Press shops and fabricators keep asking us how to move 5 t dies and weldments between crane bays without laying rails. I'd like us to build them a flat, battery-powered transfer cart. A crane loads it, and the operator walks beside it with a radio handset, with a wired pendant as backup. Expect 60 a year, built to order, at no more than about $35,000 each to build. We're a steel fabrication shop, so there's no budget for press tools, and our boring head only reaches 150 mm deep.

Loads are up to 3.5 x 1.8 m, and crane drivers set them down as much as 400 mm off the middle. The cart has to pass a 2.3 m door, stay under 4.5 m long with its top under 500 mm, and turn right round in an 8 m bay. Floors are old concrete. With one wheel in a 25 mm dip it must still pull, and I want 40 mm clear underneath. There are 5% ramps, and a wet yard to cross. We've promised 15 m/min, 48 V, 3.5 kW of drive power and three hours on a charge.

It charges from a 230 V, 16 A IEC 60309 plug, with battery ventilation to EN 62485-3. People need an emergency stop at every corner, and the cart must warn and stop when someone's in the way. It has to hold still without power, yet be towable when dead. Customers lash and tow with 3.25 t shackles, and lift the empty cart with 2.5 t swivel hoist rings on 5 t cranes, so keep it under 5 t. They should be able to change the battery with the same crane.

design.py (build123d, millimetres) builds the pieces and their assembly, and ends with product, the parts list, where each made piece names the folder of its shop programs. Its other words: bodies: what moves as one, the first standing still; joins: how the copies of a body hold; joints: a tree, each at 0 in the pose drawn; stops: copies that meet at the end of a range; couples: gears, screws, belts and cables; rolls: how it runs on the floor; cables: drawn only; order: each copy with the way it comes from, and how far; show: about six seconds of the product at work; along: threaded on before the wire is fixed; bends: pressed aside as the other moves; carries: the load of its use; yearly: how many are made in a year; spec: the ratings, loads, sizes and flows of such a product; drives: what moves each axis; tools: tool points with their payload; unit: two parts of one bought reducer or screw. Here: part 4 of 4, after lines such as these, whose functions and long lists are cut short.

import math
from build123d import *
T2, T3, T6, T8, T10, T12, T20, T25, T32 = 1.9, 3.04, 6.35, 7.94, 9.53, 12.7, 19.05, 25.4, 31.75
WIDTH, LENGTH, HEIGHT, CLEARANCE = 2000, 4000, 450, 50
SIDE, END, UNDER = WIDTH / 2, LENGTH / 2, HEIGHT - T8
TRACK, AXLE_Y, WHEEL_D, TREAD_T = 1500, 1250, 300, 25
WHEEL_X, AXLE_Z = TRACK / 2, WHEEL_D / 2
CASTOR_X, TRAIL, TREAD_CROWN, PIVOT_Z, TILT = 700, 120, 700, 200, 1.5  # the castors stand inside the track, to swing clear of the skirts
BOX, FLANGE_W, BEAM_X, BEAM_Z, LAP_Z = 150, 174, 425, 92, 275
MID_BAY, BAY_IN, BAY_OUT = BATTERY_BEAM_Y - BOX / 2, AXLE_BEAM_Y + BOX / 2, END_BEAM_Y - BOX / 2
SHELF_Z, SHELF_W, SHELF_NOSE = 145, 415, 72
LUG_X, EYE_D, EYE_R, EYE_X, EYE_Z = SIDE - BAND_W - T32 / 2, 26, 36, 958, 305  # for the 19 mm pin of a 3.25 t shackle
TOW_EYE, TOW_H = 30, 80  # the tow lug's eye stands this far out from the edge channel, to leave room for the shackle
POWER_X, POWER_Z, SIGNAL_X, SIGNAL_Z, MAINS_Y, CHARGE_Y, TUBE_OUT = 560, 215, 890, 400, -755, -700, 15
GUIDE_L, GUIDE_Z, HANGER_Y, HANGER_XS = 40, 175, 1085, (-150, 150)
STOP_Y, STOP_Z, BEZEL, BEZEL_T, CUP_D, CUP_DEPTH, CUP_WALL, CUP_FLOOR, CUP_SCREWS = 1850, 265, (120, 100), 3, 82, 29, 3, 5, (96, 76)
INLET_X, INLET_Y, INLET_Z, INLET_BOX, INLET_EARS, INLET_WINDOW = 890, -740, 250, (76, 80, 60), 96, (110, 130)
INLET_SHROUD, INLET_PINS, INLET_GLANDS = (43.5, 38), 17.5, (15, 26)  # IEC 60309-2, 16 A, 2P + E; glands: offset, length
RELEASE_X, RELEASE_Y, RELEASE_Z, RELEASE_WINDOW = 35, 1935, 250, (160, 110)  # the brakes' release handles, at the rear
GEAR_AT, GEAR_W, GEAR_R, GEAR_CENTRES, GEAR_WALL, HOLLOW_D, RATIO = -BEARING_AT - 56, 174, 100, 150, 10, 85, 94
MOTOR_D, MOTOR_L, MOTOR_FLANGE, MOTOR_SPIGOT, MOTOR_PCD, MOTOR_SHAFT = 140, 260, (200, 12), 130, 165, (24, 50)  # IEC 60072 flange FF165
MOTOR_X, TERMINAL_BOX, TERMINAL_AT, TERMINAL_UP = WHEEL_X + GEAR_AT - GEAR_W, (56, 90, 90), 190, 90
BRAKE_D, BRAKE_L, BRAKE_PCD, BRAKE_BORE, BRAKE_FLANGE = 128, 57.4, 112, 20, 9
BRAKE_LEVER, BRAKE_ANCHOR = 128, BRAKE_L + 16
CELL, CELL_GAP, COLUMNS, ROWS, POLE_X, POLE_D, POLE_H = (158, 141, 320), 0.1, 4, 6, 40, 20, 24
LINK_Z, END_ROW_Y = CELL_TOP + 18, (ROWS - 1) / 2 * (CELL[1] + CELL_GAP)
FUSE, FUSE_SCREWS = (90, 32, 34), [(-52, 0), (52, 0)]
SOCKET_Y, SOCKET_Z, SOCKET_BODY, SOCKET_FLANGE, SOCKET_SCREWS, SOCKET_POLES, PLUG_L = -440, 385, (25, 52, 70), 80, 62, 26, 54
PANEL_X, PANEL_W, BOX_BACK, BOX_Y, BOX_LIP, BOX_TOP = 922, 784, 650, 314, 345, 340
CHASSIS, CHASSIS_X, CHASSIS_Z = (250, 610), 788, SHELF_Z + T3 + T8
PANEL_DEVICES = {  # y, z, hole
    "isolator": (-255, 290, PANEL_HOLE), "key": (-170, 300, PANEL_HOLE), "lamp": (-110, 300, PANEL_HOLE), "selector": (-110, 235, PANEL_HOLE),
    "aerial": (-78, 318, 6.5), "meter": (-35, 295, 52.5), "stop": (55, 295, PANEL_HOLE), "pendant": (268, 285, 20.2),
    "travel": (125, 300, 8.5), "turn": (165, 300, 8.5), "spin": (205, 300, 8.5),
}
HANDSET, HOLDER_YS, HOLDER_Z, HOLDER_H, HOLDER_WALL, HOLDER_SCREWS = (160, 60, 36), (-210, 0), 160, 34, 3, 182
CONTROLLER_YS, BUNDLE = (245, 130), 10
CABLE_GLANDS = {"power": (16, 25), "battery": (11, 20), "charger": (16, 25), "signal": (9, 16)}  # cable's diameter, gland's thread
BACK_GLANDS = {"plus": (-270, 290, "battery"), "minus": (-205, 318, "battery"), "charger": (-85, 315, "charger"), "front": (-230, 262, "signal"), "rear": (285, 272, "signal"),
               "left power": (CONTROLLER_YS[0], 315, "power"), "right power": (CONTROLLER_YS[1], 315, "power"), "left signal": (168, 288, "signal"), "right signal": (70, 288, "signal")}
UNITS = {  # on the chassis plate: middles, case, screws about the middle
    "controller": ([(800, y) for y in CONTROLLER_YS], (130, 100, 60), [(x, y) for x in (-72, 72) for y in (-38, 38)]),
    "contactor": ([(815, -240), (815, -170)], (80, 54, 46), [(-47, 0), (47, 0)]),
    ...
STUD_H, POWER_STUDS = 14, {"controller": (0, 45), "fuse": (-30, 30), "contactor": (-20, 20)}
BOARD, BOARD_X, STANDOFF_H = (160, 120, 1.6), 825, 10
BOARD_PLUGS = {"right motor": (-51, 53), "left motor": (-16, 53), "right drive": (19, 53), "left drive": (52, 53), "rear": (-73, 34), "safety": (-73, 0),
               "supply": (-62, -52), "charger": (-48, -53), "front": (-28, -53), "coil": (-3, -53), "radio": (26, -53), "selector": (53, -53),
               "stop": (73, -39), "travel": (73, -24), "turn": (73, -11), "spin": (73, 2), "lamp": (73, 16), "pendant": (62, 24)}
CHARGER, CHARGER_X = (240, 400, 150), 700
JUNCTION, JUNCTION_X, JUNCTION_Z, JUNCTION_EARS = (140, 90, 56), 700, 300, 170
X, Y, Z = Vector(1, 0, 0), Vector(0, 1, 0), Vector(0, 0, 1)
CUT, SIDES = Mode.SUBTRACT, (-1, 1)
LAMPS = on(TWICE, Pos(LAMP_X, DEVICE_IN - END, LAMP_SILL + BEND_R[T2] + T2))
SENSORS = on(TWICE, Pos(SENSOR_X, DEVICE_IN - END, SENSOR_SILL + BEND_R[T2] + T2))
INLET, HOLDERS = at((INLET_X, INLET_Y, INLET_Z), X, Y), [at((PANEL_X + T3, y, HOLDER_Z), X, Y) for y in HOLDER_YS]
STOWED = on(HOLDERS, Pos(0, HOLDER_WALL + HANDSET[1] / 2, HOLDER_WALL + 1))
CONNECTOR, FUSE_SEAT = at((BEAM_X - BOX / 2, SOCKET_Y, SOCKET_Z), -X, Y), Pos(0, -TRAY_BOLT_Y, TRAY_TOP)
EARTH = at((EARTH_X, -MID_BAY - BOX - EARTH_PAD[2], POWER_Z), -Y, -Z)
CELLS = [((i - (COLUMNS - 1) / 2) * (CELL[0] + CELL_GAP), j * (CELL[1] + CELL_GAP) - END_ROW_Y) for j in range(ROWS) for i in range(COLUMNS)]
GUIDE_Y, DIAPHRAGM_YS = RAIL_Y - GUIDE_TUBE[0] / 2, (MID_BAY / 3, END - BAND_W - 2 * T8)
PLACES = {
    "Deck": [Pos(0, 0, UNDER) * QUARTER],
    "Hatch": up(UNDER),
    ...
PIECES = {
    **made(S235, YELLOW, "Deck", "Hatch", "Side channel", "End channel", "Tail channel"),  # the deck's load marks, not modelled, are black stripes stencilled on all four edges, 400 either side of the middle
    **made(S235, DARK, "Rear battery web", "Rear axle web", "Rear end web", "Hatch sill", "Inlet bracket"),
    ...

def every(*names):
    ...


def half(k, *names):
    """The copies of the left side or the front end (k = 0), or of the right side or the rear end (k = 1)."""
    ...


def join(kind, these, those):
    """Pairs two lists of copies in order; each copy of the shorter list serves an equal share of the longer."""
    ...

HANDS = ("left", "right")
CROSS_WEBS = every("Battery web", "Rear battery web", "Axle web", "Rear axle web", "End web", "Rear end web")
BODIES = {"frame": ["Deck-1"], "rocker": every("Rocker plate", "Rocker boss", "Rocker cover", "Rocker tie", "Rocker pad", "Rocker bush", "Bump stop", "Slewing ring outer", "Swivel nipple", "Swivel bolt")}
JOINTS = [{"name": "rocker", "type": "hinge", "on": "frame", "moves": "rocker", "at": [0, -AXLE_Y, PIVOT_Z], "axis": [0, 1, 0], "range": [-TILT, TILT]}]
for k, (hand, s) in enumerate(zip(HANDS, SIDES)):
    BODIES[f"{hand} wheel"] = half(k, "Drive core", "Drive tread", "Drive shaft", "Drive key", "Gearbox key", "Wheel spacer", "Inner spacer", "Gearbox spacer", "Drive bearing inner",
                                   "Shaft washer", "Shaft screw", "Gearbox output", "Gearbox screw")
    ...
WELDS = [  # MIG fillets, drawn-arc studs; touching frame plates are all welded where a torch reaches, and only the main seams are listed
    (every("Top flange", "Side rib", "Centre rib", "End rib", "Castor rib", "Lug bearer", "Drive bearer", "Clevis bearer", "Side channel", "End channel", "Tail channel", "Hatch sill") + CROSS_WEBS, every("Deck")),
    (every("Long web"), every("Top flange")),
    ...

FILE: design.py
PRESSED = [("Drive dowel", "Drive top"), ("Housing seal", "Bearing housing"), ("Cap seal", "Inner cap"), ("Drive bearing inner", "Drive shaft"), ("Wheel bearing cup", "Castor core"),
           ("Castor seal", "Castor core"), ("Rocker bush", "Rocker boss"), ("Speed knob", "Potentiometer"),
           ("Guide bush", "Cable guide"), ("Power bush", "Power conduit", "Charger conduit"), ("Signal bush", "Signal conduit", "Cross conduit")]
JOINS = [  # the screws of drives, castors and rocker also get thread locker, which is not listed
    *[j for these, those in WELDS for j in join("weld", these, those)],
    *[j for this, *those in PRESSED for j in join("press", every(this), every(*those))],
    *join("overmould", every("Drive tread", "Castor tread"), every("Drive core", "Castor core")),
    *join("glue", every("Hatch seal", "Lid gasket"), every("Hatch", "Box rim")),
    *join("rests", every("Cell", "Cell packing", "End packing"), every("Battery tray")),
    ["Hatch-1", "Top flange-1", "rests"], ["Hatch-1", "Top flange-2", "rests"], *join("rests", every("Handset", "Pendant"), every("Handset holder")),
]


# ---------------------------------------------------------------- cables

def cable(d, finish, *corners, bend=3.3):
    """A cable on the frame through its corners, each rounded to a radius of so many diameters."""
    points = [Vector(c) for c in corners]
    ways = [(b - a).normalized() for a, b in zip(points, points[1:])]
    path = [(points[0], ways[0])]
    for corner, a, b in zip(points[1:], ways, ways[1:]):
        back = bend * d * math.tan(math.radians(a.get_angle(b)) / 2)
        path += [(corner - a * back, a), (corner + b * back, b)]
    path.append((points[-1], ways[-1]))
    return {"d": d, "finish": finish, "through": [["frame", [round(v, 2) for v in p], [round(v, 4) for v in way]] for p, way in path]}


def hop(d, finish, a, b, z):
    """From the top of one terminal over to the top of another, at height z."""
    return cable(d, finish, a, (a[0], a[1], z), (b[0], b[1], z), b)


def to_panel(d, finish, a, device, depth, dy=0, lane=None):
    """From the top of a terminal to the back of a panel device; lane is the (x, z) at which it runs along the box."""
    y, z, _ = PANEL_DEVICES[device]
    x, low = lane or (PANEL_X - depth - 3.5 * d - 7, z)
    way = [(x, a[1], low), (x, y + dy, low + 15)] if lane else []
    return cable(d, finish, a, (a[0], a[1], low), *way, (x, y + dy, z), (PANEL_X - depth, y + dy, z))


def from_gland(d, gland, a):
    """The last stretch of a cable, from behind the control box down onto a terminal."""
    y, z, _ = BACK_GLANDS[gland]
    return (BOX_BACK + 14 + 2 * d, y, z), (a[0], a[1], z), a


def service_loop(gland, lane, z, turn):
    """A hairpin behind the control box, along x = lane to y = turn and back to the gland: the slack that lets the box slide right out."""
    y, level, _ = BACK_GLANDS[gland]
    return (lane, turn, z), (lane, turn, level), (lane, y, level)


def top_of(unit, dx=0, dy=0, k=0):
    middles, case, _ = UNITS[unit]
    return middles[k][0] + dx, middles[k][1] + dy, CHASSIS_Z + case[2]


def stud(unit, number, k=0):
    x, y, z = top_of(unit, POWER_STUDS[unit][number], k=k)
    return x, y, z + STUD_H


def stud_side(unit, number, way, k=0):
    return Vector(stud(unit, number, k)) + way * 6 - Z * 6


def plug(name, dx=0):
    return BOARD_X + BOARD_PLUGS[name][0] + dx, BOARD_PLUGS[name][1], CHASSIS_Z + STANDOFF_H + BOARD[2]


RED, JET, ORANGE, SHEATH, EARTH_WIRE = "red rubber", "black rubber", "#e8751a rubber", "grey rubber", "green-yellow rubber"


def battery_cables():
    """Links that snake through the cells row by row, the battery's leads by its fuse to its plug, and the cart's leads from the socket."""
    rows = [CELLS[j * COLUMNS:(j + 1) * COLUMNS][::-1 if j % 2 else 1] for j in range(ROWS)]
    poles = [Vector(x + s * POLE_X * (-1 if j % 2 else 1), y, LINK_Z) for j, row in enumerate(rows) for x, y in row for s in SIDES]
    skin = lambda a, b: a + (Vector(b) - a).normalized() * (POLE_D / 2)
    fuse_in, fuse_out = [FUSE_SEAT.position + (x + s * 6, 0, FUSE[2] + STUD_H - 6) for s, x in zip(SIDES, POWER_STUDS["fuse"])]
    plug_x, socket_x = CONNECTOR.position.X - PLUG_L, CONNECTOR.position.X + SOCKET_BODY[2]
    plus_z, minus_z = [SOCKET_Z + s * SOCKET_POLES / 2 for s in SIDES]
    corner, aside = (poles[0].X, SOCKET_Y, fuse_in.Z + 4), poles[-1] + (-28, -60, 0)
    return [
        *[cable(11, JET, skin(a, b), skin(b, a)) for a, b in zip(poles[1::2], poles[2::2])],
        cable(11, RED, skin(poles[0], corner), corner, (-140, SOCKET_Y, fuse_in.Z), fuse_in - X * 30, fuse_in),
        cable(11, RED, fuse_out, fuse_out + X * 30, (140, SOCKET_Y, plus_z), (plug_x, SOCKET_Y, plus_z)),
        cable(11, JET, skin(poles[-1], aside), aside, (aside.X, SOCKET_Y, minus_z + 4), (0, SOCKET_Y, minus_z + 24), (plug_x - 60, SOCKET_Y, minus_z), (plug_x, SOCKET_Y, minus_z)),
        cable(11, RED, (socket_x, SOCKET_Y, plus_z), (POWER_X - BUNDLE, SOCKET_Y, plus_z), *service_loop("plus", POWER_X - BUNDLE, plus_z, -115), (PANEL_X - 44, *BACK_GLANDS["plus"][:2])),
        cable(11, JET, (socket_x, SOCKET_Y, minus_z), (POWER_X + BUNDLE, SOCKET_Y, minus_z), *service_loop("minus", POWER_X + BUNDLE, minus_z, -105), *from_gland(11, "minus", stud("controller", 0, 1))),
    ]


def motor_cables(k):
    """Power, and Hall sensors with brake, through the conduit to one motor's terminal box; the brake's lead, and its release cable from the rear."""
    s, hand, motor_y = SIDES[k], HANDS[k], AXLE_Y + GEAR_CENTRES
    lane, box_x, box_y, box_z = POWER_X + s * BUNDLE, s * (MOTOR_X - TERMINAL_AT), motor_y - TERMINAL_BOX[1] / 2, AXLE_Z + TERMINAL_UP
    turn, cables = HANGER_Y + 30 * k, []
    for d, finish, use, level, end in ((16, ORANGE, "power", -1, top_of("controller", -48, k=k)), (9, SHEATH, "signal", 1, plug(f"{hand} motor"))):
        gland, x, z = f"{hand} {use}", box_x - 22 * s * level, POWER_Z + level * BUNDLE
        cables.append(cable(d, finish, (x, box_y, box_z), (x, box_y - 50, box_z), (x, turn, z), (lane, turn, z), *service_loop(gland, lane, z, level * BUNDLE - 45), *from_gland(d, gland, end)))
    brake_x, lever_z = s * (MOTOR_X - MOTOR_L - 40), AXLE_Z + BRAKE_LEVER
    return cables + [
        cable(5, RED, (box_x - s * TERMINAL_BOX[2] / 2, motor_y + 20, box_z), (brake_x, motor_y + 20, box_z), (brake_x, motor_y + 20, AXLE_Z + math.sqrt(BRAKE_D ** 2 / 4 - 20 ** 2))),
        cable(6, JET, (s * (MOTOR_X - MOTOR_L - BRAKE_ANCHOR), motor_y, lever_z), (s * RELEASE_X / 2, motor_y, lever_z), (s * RELEASE_X / 2, BAY_OUT, RELEASE_Z),
              (s * RELEASE_X, BAY_OUT + BOX, RELEASE_Z), (s * RELEASE_X, RELEASE_Y - 30, RELEASE_Z), bend=12),
    ]


def end_cables(k):
    """From the logic board to one end's junction box, and on to its two stop buttons, its alarm and its detector, with slack to take the skirts off."""
    s, end = SIDES[k], ("front", "rear")[k]
    (gy, gz, _), lane, beside = BACK_GLANDS[end], BOX_BACK - 62, s * 385
    box_y, rail = s * (BAY_OUT + BOX + JUNCTION[2] / 2), s * GUIDE_Y
    right, under, stop_back = JUNCTION_X + JUNCTION[0] / 2, JUNCTION_Z - JUNCTION[1] / 2, SIDE + BEZEL_T - CUP_DEPTH - CUP_FLOOR - 44
    lamp, sensor = LAMPS[k].position, SENSORS[k].position
    leave = lambda dx, dy, dz: [(JUNCTION_X + dx, box_y, under), (JUNCTION_X + dx, box_y, GUIDE_Z + dz), (JUNCTION_X + dx, rail + s * dy, GUIDE_Z + dz)]
    return [
        cable(9, SHEATH, *from_gland(9, end, plug(end))[::-1], (lane, gy, gz), (lane, beside, gz), (SIGNAL_X, beside, gz), (SIGNAL_X, beside, SIGNAL_Z),
              (SIGNAL_X, s * 1830, SIGNAL_Z), (SIGNAL_X - 20, s * 1830, JUNCTION_Z + 25), (right + 30, box_y, JUNCTION_Z + 25), (right, box_y, JUNCTION_Z + 25)),
        cable(6, SHEATH, *leave(58, 0, -40)[:2], (stop_back - 40, s * STOP_Y, GUIDE_Z - 40), (stop_back - 40, s * STOP_Y, STOP_Z), (stop_back, s * STOP_Y, STOP_Z)),
        cable(6, SHEATH, *leave(40, 6, -9), (-700, rail + s * 6, GUIDE_Z - 9), (40 - stop_back, s * STOP_Y, STOP_Z), (-stop_back, s * STOP_Y, STOP_Z)),
        cable(5, SHEATH, *leave(0, 3, 7), (lamp.X, rail + s * 3, GUIDE_Z + 7), lamp - Z * 14),
        cable(5, SHEATH, *leave(-40, -8, -2), (sensor.X + 80, rail - s * 8, GUIDE_Z - 2), (sensor.X, sensor.Y - s * 75, GUIDE_Z - 2), sensor + (0, -s * 75, 14), sensor + (0, -s * 29, 14)),
    ]


def charger_cables():
    """Mains and earth leave the inlet by its glands; the charging lead goes round the battery bay."""
    mains, earth = [(INLET * Pos(s * INLET_GLANDS[0], -INLET_BOX[1] / 2 - INLET_GLANDS[1], INLET_BOX[2] / 2)).position for s in SIDES]
    lug, face, low = (EARTH * Pos(23, 0, 3)).position, -CHARGER[1] / 2, mains.Z - 45
    level = lambda *points: [(x, y, POWER_Z) for x, y in points]
    mains_x, charge_x, lane, loop_z = POWER_X + 18, POWER_X + 2, POWER_X - 36, POWER_Z - BUNDLE
    gland, end = BACK_GLANDS["charger"][:2], top_of("terminals", -4)
    return [
        cable(10, JET, mains, (mains.X, mains.Y, low), (mains.X - 100, MAINS_Y, low),
              *level((mains.X - 240, MAINS_Y), (-mains_x, MAINS_Y), (-mains_x, -420), (-CHARGER_X - 30, -270), (-CHARGER_X - 30, face))),
        hop(4, EARTH_WIRE, tuple(earth), tuple(lug), low),
        cable(CABLE_GLANDS["charger"][0], JET, *level((60 - CHARGER_X, face), (60 - CHARGER_X, -270), (-charge_x, -400), (-charge_x, CHARGE_Y), (charge_x, CHARGE_Y), (charge_x, -400)),
              (lane, -250, loop_z), *service_loop("charger", lane, loop_z, 40), (end[0], *gland), (*end[:2], 250), end),
    ]


def box_cables():
    terminal = lambda dx, dy: top_of("terminals", dx, dy)
    plus, minus = stud_side("contactor", 0, -X), stud_side("controller", 0, -Y, 1)
    riser, (socket_y, socket_z, _) = plug("pendant"), PANEL_DEVICES["pendant"]
    return [
        to_panel(11, RED, stud("contactor", 0), "isolator", 44, 15),
        cable(11, RED, stud_side("contactor", 1, Y), stud_side("contactor", 1, -Y, 1)),
        hop(11, RED, stud("contactor", 0, 1), stud("controller", 1, 1), 328),
        *[cable(11, finish, stud_side("controller", n, -Y), stud_side("controller", n, Y, 1)) for n, finish in enumerate((JET, RED))],
        cable(7, JET, minus, minus - Y * 30, (*terminal(12, 40)[:2], minus.Z), terminal(12, 40)),
        cable(7, RED, plus, (750, plus.Y, plus.Z), (*terminal(12, -40)[:2], 240), terminal(12, -40)),
        hop(6, SHEATH, terminal(-12, -40), top_of("converter", -15, -30), 228),
        hop(6, SHEATH, top_of("converter", 26, 40), plug("supply"), 214),
        to_panel(5, SHEATH, terminal(8, -26), "key", 44),
        *[hop(3, RED, terminal(2 - 8 * k, 30), top_of("controller", -58, -40, k), 250 - 12 * k) for k in (0, 1)],
        to_panel(4, SHEATH, terminal(14, 4), "meter", 42),
        hop(4, SHEATH, terminal(14, -15), plug("charger"), 232),
        *[hop(4, SHEATH, top_of("contactor", 8 * k - 4, 18, k), plug("coil", 8 * k - 4), 240 - 10 * k) for k in (0, 1)],
        hop(7, SHEATH, top_of("safety", 0, -40), plug("safety"), 272),
        hop(7, SHEATH, top_of("receiver", 21, -15), plug("radio"), 218),
        to_panel(3, JET, top_of("receiver", 34, 20), "aerial", 12),
        *[hop(6, SHEATH, plug(f"{hand} drive"), top_of("controller", 58 - 34 * k, -35, k), 250 - 10 * k) for k, hand in enumerate(HANDS)],
        to_panel(5, SHEATH, plug("selector", -2), "selector", 44),
        *[to_panel(4, SHEATH, plug(name), name, depth, lane=lane) for name, depth, lane in
          (("stop", 44, (848, 244)), ("travel", 10, (856, 250)), ("turn", 10, (862, 256)), ("spin", 10, (868, 250)), ("lamp", 42, (840, 222)))],
        cable(4, SHEATH, riser, (*riser[:2], 230), (riser[0], socket_y, 245), (riser[0], socket_y, socket_z), (PANEL_X - 11, socket_y, socket_z)),
    ]


def pendant_cable():
    """3 m of twelve-core cable, hanked on the shelf beside the pendant."""
    d, turns, xs, ys = 7, 7, (PANEL_X + 12, PANEL_X + 60), (115, 295)
    start, (y, z, _), floor = STOWED[1].position + (5, HANDSET[0] / 2, 12), PANEL_DEVICES["pendant"], SHELF_Z + d / 2
    lap = [(xs[0], ys[1]), (xs[1], ys[1]), (xs[1], ys[0]), (xs[0], ys[0])]
    hank = [(*lap[n % 4], start.Z - (start.Z - floor) * (n + 1) / (4 * turns + 1)) for n in range(4 * turns)]
    return cable(d, JET, start, *hank, (xs[0], ys[1] + 25, floor), (xs[1], ys[1] + 25, floor), (xs[1], ys[1] + 25, z), (xs[1], y, z), (PANEL_X + T3 + 32, y, z))


# ---------------------------------------------------------------- order of assembly

def put(copies, way=None, travel=400, **more):
    return {"put": list(copies), **({"from": list(way), "travel": travel} if way is not None else {}), **more}


def singly(copies, way, travel=400):
    return [put([c], way, travel) for c in copies]


def own_way(copies, travel=60, s=1):
    """Each copy comes in along its own z axis; those that share a way go in together."""
    ways = {}
    for c in copies:
        name, _, number = c.rpartition("-")
        ways.setdefault(tuple(round(s * v) for v in Plane(PLACES[name][int(number) - 1]).z_dir), []).append(c)
    return [put(some, way, travel) for way, some in ways.items()]


def group(name, *steps):
    return {"group": name, "steps": list(steps)}


def frame_steps():
    """The frame is welded upside down on its deck."""
    below = lambda *names: put(every(*names), -Z)
    return [
        put(["Deck-1"]), below("Top flange", "Side rib", "Centre rib", "Hatch sill"), put(CROSS_WEBS, -Z), below("Long web"), below("End rib", "Castor rib"),
        below("Drive bearer", "Clevis bearer"), below("Drive pad", "Clevis cheek", "Torque bracket"), below("Lug bearer", "Box end", "Tray ledge"),
        put(["Power conduit-1"], -Y, 560), put(every("Charger conduit"), Y, 200), *own_way(every("Signal conduit", "Cross conduit"), 1400),
        *own_way(every("Vent tube"), 1550), put(every("Earth pad"), -Y, 30), below("Inlet bracket"),
        *own_way(every("Side channel", "End channel", "Tail channel"), 100, -1), below("Front lug", "Rear lug", "Tow lug", "Corner post", "Skirt post", "Seam post", "Recess post"), below("Cable guide", "Cable hanger"),
        below("Shelf", "Arch flange"), below("Belly plate", "End belly plate"), below("Bottom flange", "End flange"), put(every("Release bracket"), Y, 100), below("Left rail", "Right rail", "End rail"),
    ]


def drive_steps(k):
    hand, out, mine = HANDS[k], X * SIDES[k], lambda *names: half(k, *names)
    housings, seals, bolts, screws = mine("Bearing housing"), mine("Housing seal"), mine("Housing bolt"), mine("Cap screw")
    bearings = list(zip(mine("Drive bearing outer"), mine("Drive bearing inner")))
    return [
        group(f"{hand} drive wheel", put(mine("Drive core")), put(mine("Drive tread"), in_place="poured")),
        group(f"{hand} shaft", put(mine("Drive shaft")), *own_way(mine("Drive key"), 30)),
        group(f"{hand} outer housing", put(housings[:1]), put(seals[:1], out, 70)),
        group(f"{hand} inner housing", put(housings[1:]), put(seals[1:], -out, 70)),
        group(f"{hand} inner cap", put(mine("Inner cap")), put(mine("Cap seal"), out, 40)),
        group(f"{hand} motor", put(mine("Motor stator", "Motor rotor")), put(mine("Motor key"), Z, 30), put(mine("Brake key"), Z, 30),
              put(mine("Brake body", "Brake disc"), -out, 60), put(mine("Brake screw"), -out, 80)),
        group(f"{hand} drive", put(mine("Drive top")), put(mine("Drive cheek"), -Z, 50), put(mine("Drive dowel"), Z, 40), put([f"@{hand} drive wheel"], -Z),
              put([f"@{hand} shaft"], -out, 280), put(mine("Wheel spacer"), out, 80), put(mine("Inner spacer"), -out, 260), put([f"@{hand} outer housing"], out, 80), put([f"@{hand} inner housing"], -out, 260), *own_way(bolts),
              put(bearings[0], out, 60), put(bearings[1], -out, 240), *singly(mine("Shaft washer")[:1] + mine("Shaft screw"), out, 50), put(mine("Gearbox spacer"), -out, 210),
              put(mine("Outer cap"), out, 30), put([f"@{hand} inner cap"], -out, 210), *own_way(screws + mine("Cap nipple")), put(mine("Gearbox key"), Y, 30),
              put(mine("Gearbox housing", "Gearbox output", "Gearbox input"), -out, 190), *singly(mine("Shaft washer")[1:] + mine("Gearbox screw"), -out, 50),
              put([f"@{hand} motor"], -out, 70), put(mine("Motor bolt"), -out, 40)),
        put([f"@{hand} drive"], -Z), put(mine("Drive bolt"), -Z), put(mine("Arm buffer")[:1], out, 80), *singly(mine("Arm sleeve") + mine("Arm buffer")[1:] + mine("Arm washer", "Arm bolt"), -Z, 90),
    ]


def castor_steps(k):
    hand, mine = HANDS[k], lambda *names: half(k, *names)
    return [
        group(f"{hand} castor wheel", put(mine("Castor core")), put(mine("Castor tread"), in_place="poured"), *own_way(mine("Wheel bearing cup")), put(mine("Wheel bearing cone")[:1], -X, 60),
              *singly(mine("Castor sleeve") + mine("Castor shim")[:1] + mine("Wheel bearing cone")[1:], X, 120), *own_way(mine("Castor seal")), *own_way(mine("Castor spacer"))),
        group(f"{hand} fork", put(mine("Fork crown")), put(mine("Fork cheek"), -Z, 50), put(mine("Axle stop"), X, 30),
              put(mine("Slewing ring inner", "Slewing ring outer"), Z, 30), *own_way(mine("Crown bolt", "Swivel nipple"), 70)),
    ]


def hang_castor(k):
    """In service the castor is swung round to bare each of its bolts."""
    hand, mine = HANDS[k], lambda *names: half(k, *names)
    return [put([f"@{hand} fork"], -Z, 100), put(mine("Swivel bolt"), -Z, 70), put([f"@{hand} castor wheel"], -Z), put(mine("Castor shim")[1:], -Z),
            put(mine("Castor axle"), X, 212), put(mine("Axle locknut"), -X, 30)]


ROCKER_STEPS = [
    group("rocker", put(["Rocker plate-1"]), put(every("Rocker boss", "Rocker cover", "Rocker pad"), Y, 50), put(every("Rocker tie"), Y, 50), put(["Rocker plate-2"], Y, 50),
          *own_way(every("Rocker bush", "Bump stop")), *hang_castor(0), *hang_castor(1)),
    group("rocker pin", put(every("Rocker pin")), *own_way(every("Pin nipple"))),
    put(["@rocker"], -Z), put(["@rocker pin"], -Y, 1000), put(every("Keeper plate"), path=[[0, 0, 15], [0, -60, 0], [0, 0, -300]]), *own_way(every("Keeper screw")),
]
BOX_STEPS = [
    group("chassis", put(every("Chassis plate")), put(every("Motor controller", "Contactor", "Safety relay", "Converter", "Radio receiver", "Terminal block", "Standoff"), Z, 30),
          *[put(every(name), Z, 30) for name in ("Unit screw", "Logic board", "Board screw")]),
    group("control box", put(every("Control box")), put(every("Weld stud"), Z), put(every("Box back"), -X, 30), put(every("Control panel"), X, 30), put(every("Box rim"), Z, 30),
          put(every("Breather"), -X, 20), put(every("Breather nut"), X, 12), put(["@chassis"], Z), put(every("Stud nut"), Z, 30), *own_way(every("Gland", "Battery gland", "Charger gland", "Signal gland"), 20),
          put(every("Gland nut", "Battery gland nut", "Signal gland nut"), X, 12), put(every("Potentiometer"), -X, 25),
          *[put(unit, X, 50) for unit in (every("Isolator collar", "Isolator handle"), every("Key switch collar", "Key switch lock"), every("Selector collar", "Selector handle"), ["Stop collar-5", "Stop head-5"])],
          put(every("Power lamp", "Battery meter", "Pendant socket", "Aerial", "Handset holder", "Pull knob"), X, 50),
          put(every("Pendant socket nut", "Aerial nut", "Power lamp nut", "Meter ring"), -X, 60), put(every("Isolator contacts", "Key switch contacts", "Selector contacts") + ["Stop contacts-5"], -X, 60),
          put(every("Potentiometer nut", "Holder screw"), X, 30), put(every("Speed knob"), X, 30),
          *[put(every(name), Z, 30) for name in ("Lid gasket", "Lid spacer", "Box lid", "Lid screw")]),  # the lid goes on once the cables are in
    *[put([bush], path=[move for move in ([0, y, 0], [x, 0, 0], [0, 0, z]) if any(move)])
      for bush, (y, x, z) in zip(every("Power bush"), ((-300, 600, 0), (30, 0, -400), (-40, -600, 0), (300, -600, 0), (-70, WHEEL_X - POWER_X, -400), (300, 600, 0)))],
    *[put([bush], path=[[0, y, 0], [0, 0, -150], [300, 0, 0]]) for bush, y in zip(every("Signal bush"), (200, -60, -200, 60))],
    *[put([bush], path=[list(Plane(place).z_dir * 30), [0, place.position.Y / 20, 0]]) for bush, place in zip(every("Guide bush"), PLACES["Guide bush"])],
    *[put([bush], path=[[s * 235, 0, 0], [0, 0, -400]]) for bush, s in zip(every("Signal bush")[4:], 2 * SIDES)], *own_way(every("Grommet"), 20),
    put(["@control box"], X), put(every("Charger"), -X, 450), *own_way(every("Release handle", "Panel screw", "Charger screw")),
    *[put(half(k, name), path=[[0, s * 75, 0], [600, 0, 0]]) for name in ("Junction box", "Junction screw") for k, s in enumerate(SIDES)],
    *[put([copy], path=[[0, -75, 0], [600, 0, 0]]) for copy in every("Earth lug", "Lug washer", "Earth washer", "Earth screw")],
    *[put(every(name), X, 150) for name in ("Mains inlet", "Inlet screw", "Inlet cap")],
]
BATTERY_STEPS = [
    group("battery", put(every("Battery tray")), *[put(half(k, name), X * s, 30) for name in ("Tray side", "Tray guide") for k, s in enumerate(SIDES)],
          *singly(every("Cell"), Z), put(every("Cell packing", "End packing"), Z), put(every("Main fuse"), Z, 80), put(every("Fuse screw"), Z, 80)),
    *own_way(every("Battery socket"), 100), *own_way(every("Socket screw")), put(["@battery"], Z, 450), put(every("Tray bolt"), Z, 150), put(every("Battery plug"), path=[[-40, 0, 0], [0, 0, 120]]),
]
SKIRT_STEPS = [
    *[group(f"stop {n}", put([f"Stop cup-{n}"]), *own_way([f"Stop collar-{n}", f"Stop head-{n}"]), *own_way([f"Stop contacts-{n}"], s=-1)) for n in (1, 2, 3, 4)],
    *[group(f"end {k + 1}", put(every(("End skirt", "Tail skirt")[k])), put(half(k, "Lamp bracket", "Sensor bracket"), Y * s, 80), put(half(k, "Bracket screw"), Y * s, 20),
            put(half(k, "Alarm base", "Alarm lens"), Z, 30), put(half(k, "Detector"), Z, 30), put(half(k, "Alarm nut", "Detector screw"), -Z, 20)) for k, s in enumerate(SIDES)],
    put(["Front skirt-1", "Middle skirt-1", "Rear skirt-1"], -X, 30), *singly(["Inlet skirt-1", "Rear skirt-2"], X, 60), put(["@end 1"], -Y, 100), put(["@end 2"], Y, 100),
    *own_way(every("Side screw", "Middle screw", "End screw")), *[put([f"@stop {n}"], -X if n < 3 else X, 100) for n in (1, 2, 3, 4)],
    *own_way(every("Cup screw", "Pendant plug")), put(every("Handset", "Pendant", "Pendant stop"), path=[[0, 0, 35], [120, 0, 0]]),
    group("hatch", put(every("Hatch")), put(every("Hatch rib", "Eye rib"), -Z, 50), put(every("Hatch seal"), -Z, 60)), put(["@hatch"], Z, 60), put(every("Hatch plug", "Hoist plug"), Z, 30),
]

product = {
    "name": "Trackless battery transfer cart, 5 t",
    "yearly": 60,
    "pieces": PIECES,
    "bodies": BODIES,
    "joins": JOINS,
    "joints": JOINTS,
    # The buffers spring the rocker, and its plates stop it, steel on steel, under the long beams' webs.
    "stops": [{"joint": "rocker", "at": TILT, "between": ["Rocker plate-1", "Arch flange-1"]}, {"joint": "rocker", "at": -TILT, "between": ["Rocker plate-1", "Arch flange-3"]}],
    "bends": [["Bump stop-1", "Arch flange-1"], ["Bump stop-2", "Arch flange-3"]],
    "couples": [{"follows": f"{hand} rotor", "drive": f"{hand} wheel", "ratio": -RATIO, "between": half(k, "Gearbox input", "Gearbox output"), "unit": True} for k, hand in enumerate(HANDS)],
    # 11.1 N m x 94 x 0.85 at the wheel, and twice that for 30 s; 1500 rpm / 94 gives 15 m/min. With 5 t, a wheel needs 650 N m to start on 5%,
    # and some 1500 for a second or two to begin a spin from rest, when each castor's tread takes 320 N m to twist at a friction of 0.6.
    "drives": [{"joint": f"{hand} wheel", "by": half(k, "Motor stator", "Motor rotor"), "rated": 885, "peak": 1770, "speed": 95, "brake": True} for k, hand in enumerate(HANDS)],
    "rolls": {"along": [0, -1, 0], "wheels": [[f"{hand} {wheel}", *half(k, tread)] for wheel, tread in (("wheel", "Drive tread"), ("castor wheel", "Castor tread")) for k, hand in enumerate(HANDS)]},
    "tools": [{"on": "Hatch-1", "at": [0, 0, HEIGHT], "payload_kg": 5000}],
    "carries": [{"on": ["Deck-1"], "newtons": 49050}, {"on": ["Hatch-1"], "newtons": 49050}],
    # Rails
    #   48 V, 250 Ah, 125 A: cells > fuse on the tray > battery plug > isolator > two contactors in series > both controllers, 25 mm2; minus returns through the plug.
    #   48 V, 10 A: isolator > fused terminal > key switch > converter, battery meter, and each controller's logic and precharge input.
    #   24 V, 10 A: converter > logic board, with fuses of 0.25, 0.5, 2 and 5 A > pendant, safety relay, receiver, power lamp, alarms and detectors.
    #   24 V safe, 3.2 A: from the safety relay, which alone feeds both contactor coils and both brakes, and resets only through the contactors' mirror contacts.
    #     Its two normally closed channels each run through the five stop buttons, the pendant's stop, the receiver's stop relay (bridged when the selector is set to pendant),
    #     both brakes' release levers and the charger's interlock, so a broken core or a pulled plug stops the cart too. Each coil is clamped at 25 V, and drops fast.
    #   5 V, 0.1 A: regulator on the board > processor, speed knobs and Hall sensors.
    #   230 V, 16 A, only while charging: inlet > charger, earth to its own screw on the frame; 48 V, 40 A > 50 A fuse in the terminal block > isolator > cells; the interlock > board.
    #     The charging lead is a 90 C cable of 2 x 10 mm2, with four small cores for the interlock's two poles.
    # Loads
    #   Each motor (43 A, 86 A peak): its controller, by the orange 3 x 10 mm2 cable. The controller reports current and bus voltage, and its ready contact gates both brakes.
    #   Each brake (1.25 A), the switch on its release lever and each set of Hall sensors: the board's "motor" plug, by eleven screened cores to the motor's terminal box.
    #   Each end's alarm, detector and two stop buttons: the board's "front" or "rear" plug, by eight cores to that end's junction box.
    #   Contactors, safety relay, controllers' commands, receiver, selector, knobs, pendant socket, panel stop button, lamp: a board plug each.
    #   Every board plug is keyed to its own socket. The motors' power cables, their Hall and brake leads and the controllers' command leads are tagged left and right at both ends.
    "cables": [*battery_cables(), *motor_cables(0), *motor_cables(1), *end_cables(0), *end_cables(1), *charger_cables(), *box_cables(), pendant_cable()],
    "order": [*frame_steps(), *drive_steps(0), *drive_steps(1), *castor_steps(0), *castor_steps(1), *ROCKER_STEPS, *BOX_STEPS, *BATTERY_STEPS, *SKIRT_STEPS],
    "show": [
        {"light": True, "seconds": 0.3},
        {"move": {"roll": 700}, "seconds": 2.8},
        {"move": {"left swivel": 180, "right swivel": -180, "roll": 400}, "seconds": 1.4},
        {"move": {"roll": 0}, "seconds": 1.6},
    ],
    "spec": {"size": [WIDTH, LENGTH + 2 * (TOW_EYE + EYE_R), HEIGHT], "grams": 4300000, "volts": 48, "watts": 3500, "run_hours": 3},
}
